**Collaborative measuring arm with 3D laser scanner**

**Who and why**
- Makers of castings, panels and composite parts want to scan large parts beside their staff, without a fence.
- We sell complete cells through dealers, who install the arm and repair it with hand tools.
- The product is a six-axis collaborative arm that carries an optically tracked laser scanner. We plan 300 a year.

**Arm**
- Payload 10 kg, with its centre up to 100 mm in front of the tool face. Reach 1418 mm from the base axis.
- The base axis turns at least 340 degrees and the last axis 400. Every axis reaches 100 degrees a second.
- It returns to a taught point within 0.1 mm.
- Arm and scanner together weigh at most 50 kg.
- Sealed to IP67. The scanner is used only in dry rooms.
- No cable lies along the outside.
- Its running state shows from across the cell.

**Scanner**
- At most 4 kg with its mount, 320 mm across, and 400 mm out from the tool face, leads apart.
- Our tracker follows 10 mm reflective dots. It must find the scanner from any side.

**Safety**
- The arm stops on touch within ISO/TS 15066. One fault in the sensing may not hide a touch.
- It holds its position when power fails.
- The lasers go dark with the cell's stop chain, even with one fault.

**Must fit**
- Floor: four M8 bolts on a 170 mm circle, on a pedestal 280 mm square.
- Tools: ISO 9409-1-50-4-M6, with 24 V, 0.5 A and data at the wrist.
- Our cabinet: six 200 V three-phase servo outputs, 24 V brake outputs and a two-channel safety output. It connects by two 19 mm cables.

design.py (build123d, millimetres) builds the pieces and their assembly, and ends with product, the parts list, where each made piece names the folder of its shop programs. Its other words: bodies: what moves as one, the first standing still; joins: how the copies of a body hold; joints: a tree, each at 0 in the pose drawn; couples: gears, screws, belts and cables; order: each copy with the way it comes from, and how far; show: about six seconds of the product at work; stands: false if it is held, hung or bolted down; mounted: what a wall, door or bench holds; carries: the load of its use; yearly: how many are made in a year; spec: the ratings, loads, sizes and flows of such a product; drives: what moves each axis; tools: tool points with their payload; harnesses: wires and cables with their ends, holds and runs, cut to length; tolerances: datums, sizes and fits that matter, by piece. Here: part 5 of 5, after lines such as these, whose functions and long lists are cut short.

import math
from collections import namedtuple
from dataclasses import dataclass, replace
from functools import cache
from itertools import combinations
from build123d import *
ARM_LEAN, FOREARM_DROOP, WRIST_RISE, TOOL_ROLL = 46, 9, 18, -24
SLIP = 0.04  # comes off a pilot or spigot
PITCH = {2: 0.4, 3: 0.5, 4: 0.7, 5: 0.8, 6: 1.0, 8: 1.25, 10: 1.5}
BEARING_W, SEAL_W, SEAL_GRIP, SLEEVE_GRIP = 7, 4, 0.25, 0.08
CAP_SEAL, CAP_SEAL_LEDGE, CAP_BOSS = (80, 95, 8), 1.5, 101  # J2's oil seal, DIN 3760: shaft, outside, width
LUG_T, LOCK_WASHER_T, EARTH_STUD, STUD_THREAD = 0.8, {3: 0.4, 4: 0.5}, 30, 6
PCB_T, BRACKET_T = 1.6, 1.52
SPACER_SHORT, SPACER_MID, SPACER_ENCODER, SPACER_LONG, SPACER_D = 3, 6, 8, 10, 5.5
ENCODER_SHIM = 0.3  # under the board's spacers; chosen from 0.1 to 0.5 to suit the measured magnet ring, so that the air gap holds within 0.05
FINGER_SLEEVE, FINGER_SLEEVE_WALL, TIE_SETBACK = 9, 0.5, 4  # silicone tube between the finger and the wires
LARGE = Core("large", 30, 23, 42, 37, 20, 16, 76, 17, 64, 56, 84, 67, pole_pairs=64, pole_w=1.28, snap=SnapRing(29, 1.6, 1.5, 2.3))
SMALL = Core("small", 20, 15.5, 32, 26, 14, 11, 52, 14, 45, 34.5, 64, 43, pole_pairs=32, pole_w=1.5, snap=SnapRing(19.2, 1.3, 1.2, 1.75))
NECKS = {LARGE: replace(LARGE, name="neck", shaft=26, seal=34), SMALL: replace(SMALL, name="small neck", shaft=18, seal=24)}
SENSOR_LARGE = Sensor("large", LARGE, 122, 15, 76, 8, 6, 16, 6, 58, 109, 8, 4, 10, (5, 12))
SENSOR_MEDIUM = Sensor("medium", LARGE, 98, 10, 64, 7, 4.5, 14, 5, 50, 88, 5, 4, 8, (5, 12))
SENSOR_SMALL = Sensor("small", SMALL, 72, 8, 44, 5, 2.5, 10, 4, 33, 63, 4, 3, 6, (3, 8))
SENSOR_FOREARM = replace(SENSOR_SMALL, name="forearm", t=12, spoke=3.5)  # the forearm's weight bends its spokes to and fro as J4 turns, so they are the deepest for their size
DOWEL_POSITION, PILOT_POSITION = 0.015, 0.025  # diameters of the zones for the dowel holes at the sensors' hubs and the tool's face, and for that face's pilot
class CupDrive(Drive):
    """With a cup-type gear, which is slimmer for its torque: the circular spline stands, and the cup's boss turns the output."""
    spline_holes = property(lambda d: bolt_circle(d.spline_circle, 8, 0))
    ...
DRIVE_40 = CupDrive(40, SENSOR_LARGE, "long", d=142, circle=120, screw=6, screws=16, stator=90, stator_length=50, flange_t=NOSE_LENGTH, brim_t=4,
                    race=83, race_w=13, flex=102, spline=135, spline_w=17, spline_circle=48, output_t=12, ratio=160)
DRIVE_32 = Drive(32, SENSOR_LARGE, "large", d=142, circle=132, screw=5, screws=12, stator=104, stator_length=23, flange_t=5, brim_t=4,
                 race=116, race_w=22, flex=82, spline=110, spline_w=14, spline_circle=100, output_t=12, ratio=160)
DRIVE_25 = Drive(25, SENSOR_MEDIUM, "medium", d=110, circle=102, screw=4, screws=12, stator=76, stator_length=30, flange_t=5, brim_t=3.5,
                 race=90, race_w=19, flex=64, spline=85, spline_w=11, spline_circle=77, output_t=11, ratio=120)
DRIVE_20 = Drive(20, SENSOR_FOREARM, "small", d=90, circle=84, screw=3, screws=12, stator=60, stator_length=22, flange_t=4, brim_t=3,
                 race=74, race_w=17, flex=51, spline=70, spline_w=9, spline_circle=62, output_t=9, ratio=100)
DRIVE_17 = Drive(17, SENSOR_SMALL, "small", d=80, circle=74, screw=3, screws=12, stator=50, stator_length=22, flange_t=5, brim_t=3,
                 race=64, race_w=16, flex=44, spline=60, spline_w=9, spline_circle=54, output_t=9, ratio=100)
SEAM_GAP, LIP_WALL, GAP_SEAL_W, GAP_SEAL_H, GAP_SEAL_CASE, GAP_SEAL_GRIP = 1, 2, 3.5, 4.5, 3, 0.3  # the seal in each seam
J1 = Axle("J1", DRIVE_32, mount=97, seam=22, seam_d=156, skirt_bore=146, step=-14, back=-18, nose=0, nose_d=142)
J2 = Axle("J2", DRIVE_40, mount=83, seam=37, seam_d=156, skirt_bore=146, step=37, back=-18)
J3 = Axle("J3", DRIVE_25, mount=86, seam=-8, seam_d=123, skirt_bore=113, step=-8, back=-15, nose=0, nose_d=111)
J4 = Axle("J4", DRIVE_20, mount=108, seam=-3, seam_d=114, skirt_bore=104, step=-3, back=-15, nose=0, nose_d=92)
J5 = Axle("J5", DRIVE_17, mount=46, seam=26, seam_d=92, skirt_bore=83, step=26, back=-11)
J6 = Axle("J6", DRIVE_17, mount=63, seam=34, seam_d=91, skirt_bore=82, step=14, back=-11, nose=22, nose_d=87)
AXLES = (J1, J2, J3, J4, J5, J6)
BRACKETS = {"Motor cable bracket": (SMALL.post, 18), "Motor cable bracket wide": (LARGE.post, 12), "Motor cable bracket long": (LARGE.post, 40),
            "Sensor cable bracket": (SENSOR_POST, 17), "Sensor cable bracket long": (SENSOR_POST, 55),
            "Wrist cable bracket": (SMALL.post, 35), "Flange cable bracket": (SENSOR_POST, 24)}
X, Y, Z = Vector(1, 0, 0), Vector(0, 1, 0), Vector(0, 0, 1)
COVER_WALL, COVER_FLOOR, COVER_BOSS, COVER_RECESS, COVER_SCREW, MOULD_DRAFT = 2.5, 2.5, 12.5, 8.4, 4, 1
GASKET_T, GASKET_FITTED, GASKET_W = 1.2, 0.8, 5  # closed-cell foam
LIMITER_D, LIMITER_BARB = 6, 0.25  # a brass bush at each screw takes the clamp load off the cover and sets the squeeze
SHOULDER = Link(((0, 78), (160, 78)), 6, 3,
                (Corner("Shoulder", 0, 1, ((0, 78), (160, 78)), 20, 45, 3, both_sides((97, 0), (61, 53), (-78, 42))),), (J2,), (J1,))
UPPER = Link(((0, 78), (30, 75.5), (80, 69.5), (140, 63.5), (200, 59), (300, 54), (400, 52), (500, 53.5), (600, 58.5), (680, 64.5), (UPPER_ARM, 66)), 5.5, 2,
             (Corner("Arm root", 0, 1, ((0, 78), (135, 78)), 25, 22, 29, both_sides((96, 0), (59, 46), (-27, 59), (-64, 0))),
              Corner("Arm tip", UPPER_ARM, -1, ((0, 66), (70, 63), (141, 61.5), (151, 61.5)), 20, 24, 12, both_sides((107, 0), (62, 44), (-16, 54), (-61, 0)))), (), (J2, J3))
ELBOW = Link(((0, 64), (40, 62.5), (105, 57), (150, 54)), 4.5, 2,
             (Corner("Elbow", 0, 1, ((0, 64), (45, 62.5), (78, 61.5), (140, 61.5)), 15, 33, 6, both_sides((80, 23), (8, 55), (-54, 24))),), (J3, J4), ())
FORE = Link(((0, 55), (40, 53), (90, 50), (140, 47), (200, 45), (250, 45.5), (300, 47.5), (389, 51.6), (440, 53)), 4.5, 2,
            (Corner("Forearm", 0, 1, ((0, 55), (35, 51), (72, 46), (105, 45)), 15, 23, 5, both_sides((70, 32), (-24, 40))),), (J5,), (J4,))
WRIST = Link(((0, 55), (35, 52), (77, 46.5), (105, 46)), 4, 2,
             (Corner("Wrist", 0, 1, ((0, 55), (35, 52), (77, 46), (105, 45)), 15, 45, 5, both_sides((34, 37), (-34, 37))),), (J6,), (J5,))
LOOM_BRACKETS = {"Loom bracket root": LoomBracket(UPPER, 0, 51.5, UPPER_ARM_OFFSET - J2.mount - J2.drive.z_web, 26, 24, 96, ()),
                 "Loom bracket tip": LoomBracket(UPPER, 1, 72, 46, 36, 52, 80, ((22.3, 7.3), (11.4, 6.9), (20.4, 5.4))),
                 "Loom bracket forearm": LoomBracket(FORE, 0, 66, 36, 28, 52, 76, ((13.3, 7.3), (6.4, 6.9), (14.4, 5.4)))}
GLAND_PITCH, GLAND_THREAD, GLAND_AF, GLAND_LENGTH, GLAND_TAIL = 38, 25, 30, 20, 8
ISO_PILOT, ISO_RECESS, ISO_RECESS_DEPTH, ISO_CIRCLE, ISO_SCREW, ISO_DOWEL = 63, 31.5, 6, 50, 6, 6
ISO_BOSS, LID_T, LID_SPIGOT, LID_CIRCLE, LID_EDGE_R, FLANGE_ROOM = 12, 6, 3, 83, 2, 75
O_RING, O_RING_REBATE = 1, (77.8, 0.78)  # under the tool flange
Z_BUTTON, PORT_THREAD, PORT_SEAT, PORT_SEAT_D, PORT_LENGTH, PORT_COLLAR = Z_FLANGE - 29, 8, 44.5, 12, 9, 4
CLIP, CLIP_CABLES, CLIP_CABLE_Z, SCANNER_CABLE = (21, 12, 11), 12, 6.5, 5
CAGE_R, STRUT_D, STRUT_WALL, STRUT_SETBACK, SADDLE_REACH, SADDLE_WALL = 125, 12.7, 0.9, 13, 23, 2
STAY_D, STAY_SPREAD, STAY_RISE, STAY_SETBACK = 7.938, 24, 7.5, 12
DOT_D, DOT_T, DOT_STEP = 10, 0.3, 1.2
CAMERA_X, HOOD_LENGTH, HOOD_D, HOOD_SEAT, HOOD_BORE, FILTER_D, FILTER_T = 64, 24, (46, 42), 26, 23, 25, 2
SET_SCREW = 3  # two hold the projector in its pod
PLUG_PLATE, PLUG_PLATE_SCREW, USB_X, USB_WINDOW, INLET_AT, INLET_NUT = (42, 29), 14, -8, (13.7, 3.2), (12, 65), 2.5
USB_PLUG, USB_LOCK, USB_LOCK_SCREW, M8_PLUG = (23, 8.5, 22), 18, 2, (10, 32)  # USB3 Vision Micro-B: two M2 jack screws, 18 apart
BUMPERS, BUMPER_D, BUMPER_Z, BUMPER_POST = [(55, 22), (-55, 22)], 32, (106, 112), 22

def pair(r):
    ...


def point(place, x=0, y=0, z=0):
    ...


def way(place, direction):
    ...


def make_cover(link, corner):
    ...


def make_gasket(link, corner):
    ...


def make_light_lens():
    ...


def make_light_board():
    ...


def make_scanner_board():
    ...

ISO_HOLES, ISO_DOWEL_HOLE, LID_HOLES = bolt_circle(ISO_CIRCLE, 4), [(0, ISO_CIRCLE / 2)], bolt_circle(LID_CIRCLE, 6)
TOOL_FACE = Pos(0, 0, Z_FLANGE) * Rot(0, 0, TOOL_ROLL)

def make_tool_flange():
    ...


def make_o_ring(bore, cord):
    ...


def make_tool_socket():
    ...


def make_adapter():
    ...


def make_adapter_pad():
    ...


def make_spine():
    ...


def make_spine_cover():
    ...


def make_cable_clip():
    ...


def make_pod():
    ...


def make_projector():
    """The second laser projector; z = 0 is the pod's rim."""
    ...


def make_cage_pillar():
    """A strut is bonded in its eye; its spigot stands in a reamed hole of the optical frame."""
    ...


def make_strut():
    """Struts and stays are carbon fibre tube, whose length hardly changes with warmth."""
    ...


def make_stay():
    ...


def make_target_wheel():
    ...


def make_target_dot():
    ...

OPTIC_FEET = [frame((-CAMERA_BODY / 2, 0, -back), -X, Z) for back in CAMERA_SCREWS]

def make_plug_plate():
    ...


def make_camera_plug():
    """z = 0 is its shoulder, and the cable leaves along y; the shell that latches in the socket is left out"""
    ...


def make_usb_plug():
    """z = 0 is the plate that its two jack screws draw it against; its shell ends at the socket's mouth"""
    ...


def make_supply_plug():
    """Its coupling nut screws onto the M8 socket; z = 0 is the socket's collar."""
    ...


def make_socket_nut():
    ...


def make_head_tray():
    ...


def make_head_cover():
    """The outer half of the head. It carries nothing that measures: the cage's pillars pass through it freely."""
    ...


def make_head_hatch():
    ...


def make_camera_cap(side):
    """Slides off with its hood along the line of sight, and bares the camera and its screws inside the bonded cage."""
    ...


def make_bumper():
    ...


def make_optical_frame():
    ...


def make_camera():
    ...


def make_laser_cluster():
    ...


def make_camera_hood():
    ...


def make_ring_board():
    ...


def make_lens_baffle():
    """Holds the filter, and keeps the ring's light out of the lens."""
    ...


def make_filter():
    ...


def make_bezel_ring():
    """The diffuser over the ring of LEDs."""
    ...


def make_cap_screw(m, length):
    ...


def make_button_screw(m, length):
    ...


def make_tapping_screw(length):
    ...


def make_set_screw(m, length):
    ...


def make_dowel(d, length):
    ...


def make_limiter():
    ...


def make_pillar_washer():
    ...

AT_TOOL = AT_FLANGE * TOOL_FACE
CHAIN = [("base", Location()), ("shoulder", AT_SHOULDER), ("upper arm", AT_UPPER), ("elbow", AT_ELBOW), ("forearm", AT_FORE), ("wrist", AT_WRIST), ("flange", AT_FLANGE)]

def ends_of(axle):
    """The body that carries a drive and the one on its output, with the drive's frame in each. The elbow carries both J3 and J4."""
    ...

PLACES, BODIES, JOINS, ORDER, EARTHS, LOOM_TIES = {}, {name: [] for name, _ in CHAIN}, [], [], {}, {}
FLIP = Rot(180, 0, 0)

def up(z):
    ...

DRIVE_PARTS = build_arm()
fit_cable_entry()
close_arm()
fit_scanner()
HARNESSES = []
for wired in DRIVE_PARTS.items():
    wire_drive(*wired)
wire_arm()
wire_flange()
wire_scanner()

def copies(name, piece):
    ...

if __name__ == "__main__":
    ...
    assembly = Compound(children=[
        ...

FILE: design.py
        *copies("Button screw M3x8", make_button_screw(3, 8)),  # Button screw M3x8
        *copies("Shoulder gasket", make_gasket(SHOULDER, SHOULDER.corners[0])),  # Shoulder gasket
        *copies("Shoulder cover", make_cover(SHOULDER, SHOULDER.corners[0])),  # Shoulder cover
        *copies("Limiter", make_limiter()),  # Limiter
        *copies("Light lens", make_light_lens()),  # Light lens
        *copies("Light board", make_light_board()),  # Light board
        *copies("Tapping screw 9.5", make_tapping_screw(9.5)),  # Tapping screw 9.5
        *copies("Button screw M4x10", make_button_screw(4, 10)),  # Button screw M4x10
        *copies("Arm root gasket", make_gasket(UPPER, UPPER.corners[0])),  # Arm root gasket
        *copies("Arm root cover", make_cover(UPPER, UPPER.corners[0])),  # Arm root cover
        *copies("Arm tip gasket", make_gasket(UPPER, UPPER.corners[1])),  # Arm tip gasket
        *copies("Arm tip cover", make_cover(UPPER, UPPER.corners[1])),  # Arm tip cover
        *copies("Elbow gasket", make_gasket(ELBOW, ELBOW.corners[0])),  # Elbow gasket
        *copies("Elbow cover", make_cover(ELBOW, ELBOW.corners[0])),  # Elbow cover
        *copies("Forearm gasket", make_gasket(FORE, FORE.corners[0])),  # Forearm gasket
        *copies("Forearm cover", make_cover(FORE, FORE.corners[0])),  # Forearm cover
        *copies("Wrist gasket", make_gasket(WRIST, WRIST.corners[0])),  # Wrist gasket
        *copies("Wrist cover", make_cover(WRIST, WRIST.corners[0])),  # Wrist cover
        *copies("O-ring", make_o_ring(FLANGE_ROOM, O_RING)),  # O-ring
        *copies("Tool flange", make_tool_flange()),  # Tool flange
        *copies("Screw M3x8", make_cap_screw(3, 8)),  # Screw M3x8
        *copies("Adapter", make_adapter()),  # Adapter
        *copies("Dowel 6x12", make_dowel(6, 12)),  # Dowel 6x12
        *copies("Adapter pad", make_adapter_pad()),  # Adapter pad
        *copies("Screw M6x50", make_cap_screw(6, 50)),  # Screw M6x50
        *copies("Optical frame", make_optical_frame()),  # Optical frame
        *copies("Camera", make_camera()),  # Camera
        *copies("Laser cluster", make_laser_cluster()),  # Laser cluster
        *copies("Screw M3x10", make_cap_screw(3, 10)),  # Screw M3x10
        *copies("Head tray", make_head_tray()),  # Head tray
        *copies("Spine", make_spine()),  # Spine
        *copies("Scanner board", make_scanner_board()),  # Scanner board
        *copies("Camera plug", make_camera_plug()),  # Camera plug
        *copies("Plug plate", make_plug_plate()),  # Plug plate
        *copies("Supply socket", make_tool_socket()),  # Supply socket
        *copies("Socket nut", make_socket_nut()),  # Socket nut
        *copies("Supply plug", make_supply_plug()),  # Supply plug
        *copies("USB plug", make_usb_plug()),  # USB plug
        *copies("Pod", make_pod()),  # Pod
        *copies("Projector", make_projector()),  # Projector
        *copies("Set screw", make_set_screw(SET_SCREW, SET_SCREW)),  # Set screw
        *copies("Spine cover", make_spine_cover()),  # Spine cover
        *copies("Button screw M3x6", make_button_screw(3, 6)),  # Button screw M3x6
        *copies("Head cover", make_head_cover()),  # Head cover
        *copies("Tapping screw 25", make_tapping_screw(25)),  # Tapping screw 25
        *copies("Camera cap right", make_camera_cap(1)),  # Camera cap right
        *copies("Camera cap left", make_camera_cap(-1)),  # Camera cap left
        *copies("Camera hood", make_camera_hood()),  # Camera hood
        *copies("Ring board", make_ring_board()),  # Ring board
        *copies("Lens baffle", make_lens_baffle()),  # Lens baffle
        *copies("Filter", make_filter()),  # Filter
        *copies("Bezel ring", make_bezel_ring()),  # Bezel ring
        *copies("Head hatch", make_head_hatch()),  # Head hatch
        *copies("Bumper", make_bumper()),  # Bumper
        *copies("Cage pillar", make_cage_pillar()),  # Cage pillar
        *copies("Pillar washer", make_pillar_washer()),  # Pillar washer
        *copies("Strut", make_strut()),  # Strut
        *copies("Stay", make_stay()),  # Stay
        *copies("Target wheel", make_target_wheel()),  # Target wheel
        *copies("Target dot", make_target_dot()),  # Target dot
        *copies("Cable clip", make_cable_clip()),  # Cable clip
        *copies("Button screw M3x16", make_button_screw(3, 16)),  # Button screw M3x16
    ])


# ================================================================ product
WHITE, GREEN, BLACK = "#f4f5f7", "#76d018", "#1b1b1d"


def made(name, material, finish):
    return {name: {"folder": name.lower().replace(" ", "_"), "material": material, "finish": finish}}


def bought(name, what, material, finish, grams, **more):
    return {name: {"bought": what, "material": material, "finish": finish, "grams": grams, **more}}

def thread(d, at, length, male=False, pitch=None):
    """A thread from the origin of at, down its z axis."""
    return {"male": male, "d": d, "pitch": pitch or PITCH[d], "from": point(at), "to": point(at, z=-length)}


def standard_parts():
    kinds = {"Screw": "ISO4762 ", "Button screw": "ISO7380 ", "Sunk screw": "ISO10642 ", "Dowel": "ISO2338 ", "O-ring": "ORING ", "Tapping screw": "TAPPING 2.9x"}
    return {name: {"bought": kinds[kind] + size} for name in PLACES for kind, _, size in [name.rpartition(" ")] if kind in kinds}


# The motor's watts and N m; N m at the joint, rated (the motor's through a gear of 75% efficiency) and peak (the amplifier's limit, within the gear's repeated peak);
# grams of stator, rotor, flexspline, circular spline, wave generator, outer and inner race. Sized for the loads
Rating = namedtuple("Rating", "watts torque rated peak grams")
RATINGS = {DRIVE_40: Rating(1000, 3.2, 382, 760, (1040, 510, 170, 740, 790, 200, 150)), DRIVE_32: Rating(750, 2.25, 270, 484, (690, 275, 175, 420, 330, 760, 760)),
           DRIVE_25: Rating(600, 1.55, 140, 217, (460, 115, 90, 195, 150, 420, 390)), DRIVE_20: Rating(200, 0.68, 51, 100, (200, 65, 50, 115, 90, 250, 250)),
           DRIVE_17: Rating(150, 0.5, 37, 70, (135, 35, 42, 80, 68, 205, 165))}
STEEL = "bearing steel 100Cr6"


def drive_pieces(d):
    n, r = d.size, RATINGS[d]
    motor = f"frameless AC servo motor {d.stator} x {d.stator_length}, 200 V {r.watts} W {r.torque} N m"
    cup = isinstance(d, CupDrive)
    gear = f"strain wave reducer CSG-{n}-{d.ratio}-2A" if cup else f"strain wave reducer SHG-{n}-{d.ratio}-2SO"
    bearing = "crossed roller bearing RB7013UU, 70 x 100 x 13" if cup else f"crossed roller bearing of the SHG-{n} unit, sealed"
    race_threads = [] if cup else [thread(d.screw, Pos(*p, d.z_spline), 2.5 * d.screw) for p in d.spline_holes]
    return {**made(f"Motor housing {n}", "aluminium 6061-T6", "aluminium"), **made(f"Bearing plate {n}", "aluminium 6061-T6", "aluminium"),
            **made(f"Output flange {n}", *(("alloy steel 42CrMo4", "blackened steel") if cup else ("aluminium 7075-T6", "aluminium"))),
            **bought(f"Stator {n}", motor, "electrical steel M270-35A", "copper", r.grams[0]), **bought(f"Rotor {n}", motor, "steel C45", "blackened steel", r.grams[1]),
            **bought(f"Flexspline {n}", gear, "alloy steel 42CrMo4", "steel", r.grams[2]), **bought(f"Circular spline {n}", gear, "ductile iron", "blackened steel", r.grams[3]),
            **bought(f"Wave generator {n}", gear, STEEL, "steel", r.grams[4]),
            **bought(f"Outer race {n}", bearing, STEEL, "steel", r.grams[5]),
            **bought(f"Inner race {n}", bearing, STEEL, "steel", r.grams[6], threads=race_threads)}


def core_pieces(c, number, grams):
    bearing = f"ball bearing {number}-2RS, {c.shaft} x {c.bearing} x {BEARING_W}"
    ring = f"nonius magnet ring for an absolute encoder, {c.magnet} mm, {c.pole_pairs} and {c.pole_pairs - 1} pole pairs"
    return {**made(f"Encoder board {c.name}", "FR4", "green plastic"), **made(f"Magnet hub {c.name}", "steel C45", "blackened steel"),
            **bought(f"Bearing inner {c.name}", bearing, STEEL, "steel", grams[0]), **bought(f"Bearing outer {c.name}", bearing, STEEL, "steel", grams[1]),
            **bought(f"Magnet ring {c.name}", ring, "stainless steel 430", "blackened steel", grams[2]),
            **bought(f"Snap ring {c.name}", f"circlip without lugs SW{c.shaft}, for a shaft", "spring steel", "blackened steel", grams[3], flexible=True),
            **bought(f"Wave washer {c.name}", f"wave washer for bearing preload, {c.bearing} mm bore", "spring steel", "blackened steel", 1, flexible=True)}


def brake_pieces(s, rating, grams):
    brake, c = f"spring-applied brake 24 V {rating}", s.core
    return {**bought(f"Brake {s.name}", brake, "steel C45", "zinc steel", grams[0], threads=[thread(3, Pos(*p, -c.brake_length) * FLIP, 7) for p in pair(c.post)]),
            **bought(f"Brake disc {s.name}", brake, "steel C45", "blackened steel", grams[1]), **bought(f"Brake hub {s.name}", brake, "steel C45", "blackened steel", grams[2])}


def close_dowel_holes(points, z, at=Location()):
    """z is a height inside the holes."""
    return [{"at": list(point(at, x, y, z)), "size": "H7", "position": DOWEL_POSITION} for x, y in points]


def hub_dowel_tolerances(d):
    return {f"Torque sensor {d.sensor.name}": {"features": close_dowel_holes(d.sensor.hub_dowels, 1)},
            f"Output flange {d.size}": {"features": close_dowel_holes(d.sensor.hub_dowels, d.z_sensor - 1)}}


def tool_face_tolerances(face, pilot, dowel_z):
    return {"features": [*close_dowel_holes(ISO_DOWEL_HOLE, dowel_z, face), {"at": list(point(face, pilot / 2, 0, -2)), "position": PILOT_POSITION}]}


def sensor_pieces(s):
    return {**made(f"Torque sensor {s.name}", "alloy steel 42CrMo4", "blackened steel"),
            **bought(f"Gauge foil {s.name}", f"two separate strain gauge full bridges 1000 ohm on polyimide foil, {s.hub} mm", "PET", "#c87820 plastic", s.hub / 400)}


def merged(tables):
    return {name: entry for table in tables for name, entry in table.items()}


def hinge(name, on, moves, at, axis):
    return {"name": name, "type": "hinge", "on": on, "moves": moves, "at": point(at), "axis": axis}


def gearing(axle, parts):
    """A cup turns against its rotor. A hat stands, and the circular spline turns with the rotor. J3's drive rides on the link that it moves."""
    d = axle.drive
    ratio = -d.ratio if isinstance(d, CupDrive) else -d.ratio - 1 if axle is J3 else d.ratio + 1
    return {"follows": f"{axle.name} rotor", "drive": axle.name, "ratio": ratio, "between": [parts["generator"], parts["flexspline" if ratio < 0 else "spline"]], "unit": True}


# Travel to each side of the controller's zero, where the axis stands as drawn, and degrees a second
TRAVEL = {J1: (190, 0, 120), J2: (180, ARM_LEAN, 120), J3: (270, -ARM_LEAN - FOREARM_DROOP, 180),
          J4: (190, 0, 180), J5: (180, WRIST_RISE + FOREARM_DROOP, 180), J6: (225, TOOL_ROLL, 180)}
OPTIC_THREADS = [thread(3, foot, 5) for foot in OPTIC_FEET]
PORT_THREADS = [thread(PORT_THREAD, Location(), PORT_LENGTH, True, 1)]

product = {
    "name": "Collaborative arm with 3D scanner",
    "yearly": 300,  # arm and scanner as one measuring cell
    "pieces": {
        **made("Base", "aluminium A356", f"{BLACK} paint"),
        **merged(made(name, "aluminium A356", f"{WHITE} paint") for name in ("Shoulder housing", "Upper arm", "Elbow housing", "Forearm", "Wrist housing")),
        **merged({**made(f"{corner.name} cover", "PC-ABS V0", f"{WHITE} plastic"), **made(f"{corner.name} gasket", "foam", "grey foam")}
                 for link in (SHOULDER, UPPER, ELBOW, FORE, WRIST) for corner in link.corners),
        **merged(made(f"{axle.name} ring", "aluminium 6061-T6", f"{GREEN} paint") for axle in (J1, J4, J6)),
        **made("Forearm hub", "aluminium 6061-T6", "aluminium"),
        **merged(drive_pieces(d) for d in RATINGS),
        **made("Gear case", "aluminium 6061-T6", "aluminium"), **made("Bearing cap", "aluminium 6061-T6", "aluminium"),
        **made("Clamp disc", "alloy steel 42CrMo4", "steel"), **made("Clamp ring", "alloy steel 42CrMo4", "steel"),
        **merged({**made(f"Rotor shaft {d.kit}", "steel C45", "steel"), **made(f"Cable sleeve {d.kit}", "acetal (POM)", "white plastic")} for d in RATINGS),
        **merged(bought(f"Lip seal {c.name}", f"radial lip seal {c.shaft} x {c.seal} x {SEAL_W} NBR", "rubber NBR", "black rubber", 2) for c in (*NECKS, *NECKS.values())),
        **bought("Lead grommet", "sleeve grommet for a 5.5 mm hole", "silicone", "black rubber", 0.2),
        **bought("Earth stud", f"hexagon standoff M3 x {EARTH_STUD}, male and female", "brass C360", "brass", 5,
                 threads=[thread(3, Location(), STUD_THREAD, True), thread(3, up(EARTH_STUD), STUD_THREAD)]),
        **bought("Lock washer", "toothed lock washer DIN 6798 A 3.2", "spring steel", "zinc steel", 0.05),
        **bought("Lock washer M4", "toothed lock washer DIN 6798 A 4.3", "spring steel", "zinc steel", 0.1),
        **bought("Oil seal", "radial shaft seal DIN 3760 A {} x {} x {} NBR, with garter spring".format(*CAP_SEAL), "rubber NBR", "black rubber", 22),
        **bought("Shim", f"shim washer DIN 988 3 x 6 x {ENCODER_SHIM}", "spring steel", "steel", 0.05),
        **bought("O-ring", f"O-ring {FLANGE_ROOM} x {O_RING} NBR 70", "rubber NBR", "black rubber", 0.2),
        **merged(sensor_pieces(s) for s in (SENSOR_LARGE, SENSOR_MEDIUM, SENSOR_FOREARM, SENSOR_SMALL)),
        **core_pieces(LARGE, 6806, (9, 16, 31, 1.8)), **core_pieces(SMALL, 6804, (6, 12, 11, 1)),
        # Through its gear each brake holds the stretched arm, and stops it within the gear's repeated peak: J3's gives 194 N m, between 128 and 217
        **brake_pieces(SENSOR_LARGE, "11 W 3.2 N m", (360, 25, 14)), **brake_pieces(SENSOR_MEDIUM, "8 W 1.6 N m", (360, 25, 14)), **brake_pieces(SENSOR_SMALL, "6 W 0.6 N m", (135, 7, 10)),
        # Gap seals, gauge foils, motors and brakes are bought to the maker's drawing, not from a catalogue
        **merged(bought(f"Gap seal {a.seam_d}", f"axial lip seal {a.seam_d - 2 * LIP_WALL} NBR, with a rubber-covered steel case", "rubber NBR", "black rubber", round(a.seam_d / 12)) for a in AXLES),
        **merged(made(name, "stainless steel 304", "stainless steel") for name in (*BRACKETS, *LOOM_BRACKETS)),
        **bought("Finger sleeve", f"silicone sleeve 4 x {FINGER_SLEEVE_WALL} x {FINGER_SLEEVE}", "silicone", "black rubber", 0.1),
        **merged(made(f"{name} board", "FR4", "green plastic") for name in ("Sensor", "Tool", "Light", "Scanner", "Ring")),
        **made("Light lens", "resin", "clear green"),
        **made("Floor plate", "aluminium 5052-H32", f"{BLACK} paint"), **made("Floor gasket", "foam", "black foam"),
        **made("Gland plate", "aluminium 5052-H32", f"{BLACK} paint"), **made("Box gasket", "foam", "black foam"),
        **bought("Gland", f"EMC cable gland M25 x 1.5, {GLAND_AF} across flats, with strain relief clamp for 12.5 to 20.5 mm, IP68", "brass C360", "nickel", 45,
                 threads=[thread(GLAND_THREAD, Location(), GLAND_TAIL, True, 1.5)]),
        **bought("Power cable", "robot connection cable for motors and brakes, 30 cores and earth, screened, 300 V", "PVC", "#55585c plastic", 40),
        **bought("Signal cable", "robot connection cable for signals, seven screened pairs and three cores", "PVC", "#55585c plastic", 35),
        **merged(made(name, "aluminium 6061-T6", f"{BLACK} anodised aluminium")
                 for name in ("Flange housing", "Tool flange", "Adapter", "Spine", "Pod", "Camera hood", "Lens baffle", "Optical frame", "Cage pillar")),
        **bought("Strut", f"roll-wrapped carbon fibre tube {STRUT_D} x {STRUT_WALL}, cut to length", "carbon fibre", f"{BLACK} plastic", 5.5),
        **bought("Stay", f"roll-wrapped carbon fibre tube {STAY_D} x {STRUT_WALL}, cut to length", "carbon fibre", f"{BLACK} plastic", 3.3),
        **bought("Pillar washer", "large washer ISO 7093 4.3 x 12 x 1", "stainless steel 304", "stainless steel", 0.8),
        **bought("Wrist button", "push button M8, 24 V 0.2 A, IP67", "stainless steel 304", "stainless steel", 5, threads=PORT_THREADS),
        **bought("Tool socket", "M8 panel socket, 4 poles, 30 V 2 A, IP67", "brass C360", "nickel", 6, threads=PORT_THREADS),
        **made("Plug plate", "stainless steel 304", f"{BLACK} paint"),
        **bought("Supply socket", "M8 panel connector with pins, 4 poles, 30 V 2 A", "brass C360", "nickel", 6,
                 threads=[*PORT_THREADS, thread(PORT_THREAD, up(PORT_LENGTH), PORT_LENGTH - PORT_COLLAR, True, 1)]),
        **bought("Socket nut", "panel nut M8 x 1", "brass C360", "nickel", 0.8, threads=[thread(PORT_THREAD, up(INLET_NUT), INLET_NUT, pitch=1)]),
        **bought("Supply plug", "moulded M8 cable plug, 4 poles, with coupling nut", "PA6", "black plastic", 7, threads=[thread(PORT_THREAD, FLIP, 5.5, pitch=1)]),
        **bought("Camera plug", "moulded angled USB 3 Micro-B plug with latch springs, on the camera's lead", "PA6", "black plastic", 2),
        **bought("USB plug", "moulded USB 3 Micro-B plug with two M2 jack screws, USB3 Vision", "PA6", "black plastic", 8,
                 threads=[thread(USB_LOCK_SCREW, Pos(at), BRACKET_T, True) for at in pair(USB_LOCK / 2)]),
        **made("Spine cover", "aluminium 5052-H32", f"{BLACK} anodised aluminium"), **made("Adapter pad", "foam", "black foam"),
        **merged(made(name, "resin", f"{BLACK} plastic") for name in ("Head tray", "Head cover", "Head hatch", "Camera cap right", "Camera cap left")),
        **made("Target wheel", "PPS-GF40", f"{BLACK} plastic"), **made("Bezel ring", "acrylic", "#5f8fc0 plastic"),
        **bought("Camera", "global shutter USB 3 camera with lens and trigger input, 5 V 1.2 W", "aluminium 6061-T6", "black plastic", 45, threads=OPTIC_THREADS),
        **bought("Laser cluster", "blue laser line module with three windows, 5 V 1.5 W", "aluminium 6061-T6", f"{BLACK} paint", 70, threads=OPTIC_THREADS),
        **bought("Projector", "blue laser line projector, 5 V 1.5 W", "aluminium 6061-T6", f"{BLACK} paint", 45),
        **bought("Filter", f"band-pass filter glass {FILTER_D} x {FILTER_T}", "glass", "#2c5f66 glass", 3),
        **bought("Target dot", f"self-adhesive retroreflective target {DOT_D} mm", "PET", "#dcebdc plastic", 0.03),
        **bought("Bumper", f"self-adhesive rubber bumper {BUMPER_D} mm", "rubber EPDM", "black rubber", 5),
        **bought("Cable clip", f"twin cable clamp 2 x {SCANNER_CABLE}", "PA6", "#4a4c50 plastic", 3),
        **merged(bought(f"Spacer {n}", f"spacer sleeve {SPACER_D} x 3.2 x {n}", "brass C360", "brass", n / 8) for n in (SPACER_SHORT, SPACER_MID, SPACER_ENCODER, SPACER_LONG)),
        **bought("Limiter", f"barbed compression limiter for M{COVER_SCREW}, {LIMITER_D} x {COVER_FLOOR + GASKET_FITTED}", "brass C360", "nickel", 0.35),
        "Set screw": {"bought": f"ISO4026 M{SET_SCREW}x{SET_SCREW}"},
        **standard_parts(),
    },
    "bodies": BODIES,
    "joins": JOINS,
    "joints": [
        *({**hinge(axle.name, CHAIN[k][0], CHAIN[k + 1][0], ends_of(axle).seat, way(ends_of(axle).seat, Z)), "range": [-each - stands, each - stands]}
          for k, (axle, (each, stands, _)) in enumerate(TRAVEL.items())),
        *(hinge(f"{axle.name} rotor", ends_of(axle).carrier, f"{axle.name} rotor", ends_of(axle).seat, way(ends_of(axle).seat, Z)) for axle in AXLES),
    ],
    "couples": [gearing(axle, parts) for axle, parts in DRIVE_PARTS.items()],
    "drives": [{"joint": axle.name, "by": [parts["stator"], parts["rotor"]], "rated": RATINGS[axle.drive].rated, "peak": RATINGS[axle.drive].peak,
                "speed": TRAVEL[axle][2], "brake": True} for axle, parts in DRIVE_PARTS.items()],
    "tools": [{"on": "Tool flange-1", "at": point(AT_TOOL), "payload_kg": 10}],  # the scanner counts toward it; the wrist's moments are 34.8, 26 and 11 N m
    # Supplies, all from the controller's cabinet, which holds the amplifiers with their overload trips, the brake outputs, the contactors and the stop chain:
    #   six amplifiers, 200 V three-phase, 2.8 / 3.7 / 2.2 / 1.1 / 0.8 / 0.8 A (twice that for seconds): power cable, harness, plug J2 of each encoder board, J3 to the stator
    #   six brake outputs, 24 V 0.5 A: the same way, J4 to the brake. A stop is of category 1: the motors halt and hold the arm until the brakes have closed,
    #     then the contactors drop; on a power cut each coil empties into its 40 V suppressor
    #   protective earth: one core of the power cable to a terminal in the base; from a second one a trunk runs to each motor's stud and to the upper arm
    #   24 V, fused at 1 A: signal cable, then plug J1 of the six encoder boards, five sensor boards, light board and tool board in one chain;
    #     each board makes its own 5 V, and the tool socket has 0.5 A behind an electronic fuse that limits at 0.56 A, so that the chain stays under 1 A with a shorted tool
    #   a 3.6 V lithium battery in the cabinet keeps the six encoders counting turns while the power is off
    #   each encoder answers its amplifier on a pair of its own, at 2 Mbit/s every 125 us; both channels of the torque sensors share a seventh pair, read every millisecond
    #   the scanner has its own 24 V 0.75 A supply and USB 3 cable from the cell's computer; its board makes 5 V for cameras and lasers, and switches the ring lights;
    #     the lasers get theirs through two switches in series, each held on by one 24 V channel of a safety output in the stop chain
    "harnesses": HARNESSES,
    "tolerances": {**merged(hub_dowel_tolerances(axle.drive) for axle in AXLES),
                   "Tool flange": tool_face_tolerances(TOOL_FACE, ISO_RECESS, -1), "Adapter": tool_face_tolerances(Location(), ISO_RECESS - SLIP, 1)},
    "order": ORDER,
    "show": [{"move": {"J1": -35, "J2": -55, "J3": 45, "J4": 25, "J5": -30, "J6": 30}, "seconds": 1.5},
             {"move": {"J1": 35, "J2": -65, "J3": 60, "J4": -25, "J5": -20, "J6": 20}, "seconds": 1.5},
             {"move": {"J1": 20, "J2": -50, "J3": 50, "J4": 20, "J5": -100, "J6": 120}, "seconds": 1.2},
             {"move": {"J1": -20, "J2": -45, "J3": 40, "J4": -20, "J5": -95, "J6": -110}, "seconds": 2},
             {"move": {"J1": 0, "J2": 0, "J3": 0, "J4": 0, "J5": 0, "J6": 0}, "seconds": 1.3}],
    "stands": False,
    "mounted": ["Base-1"],  # by four M8 bolts
    "carries": [{"on": ["Tool flange-1"], "newtons": 100}],
    # 40 kg for the arm, and an estimated 3 kg for scanner and adapter
    # IP67 holds for the arm up to its tool flange; the scanner is not sealed
    "spec": {"grams": 43000, "ip": 67, "mates": [["Tool flange-1", "PCD 50"]]},
}
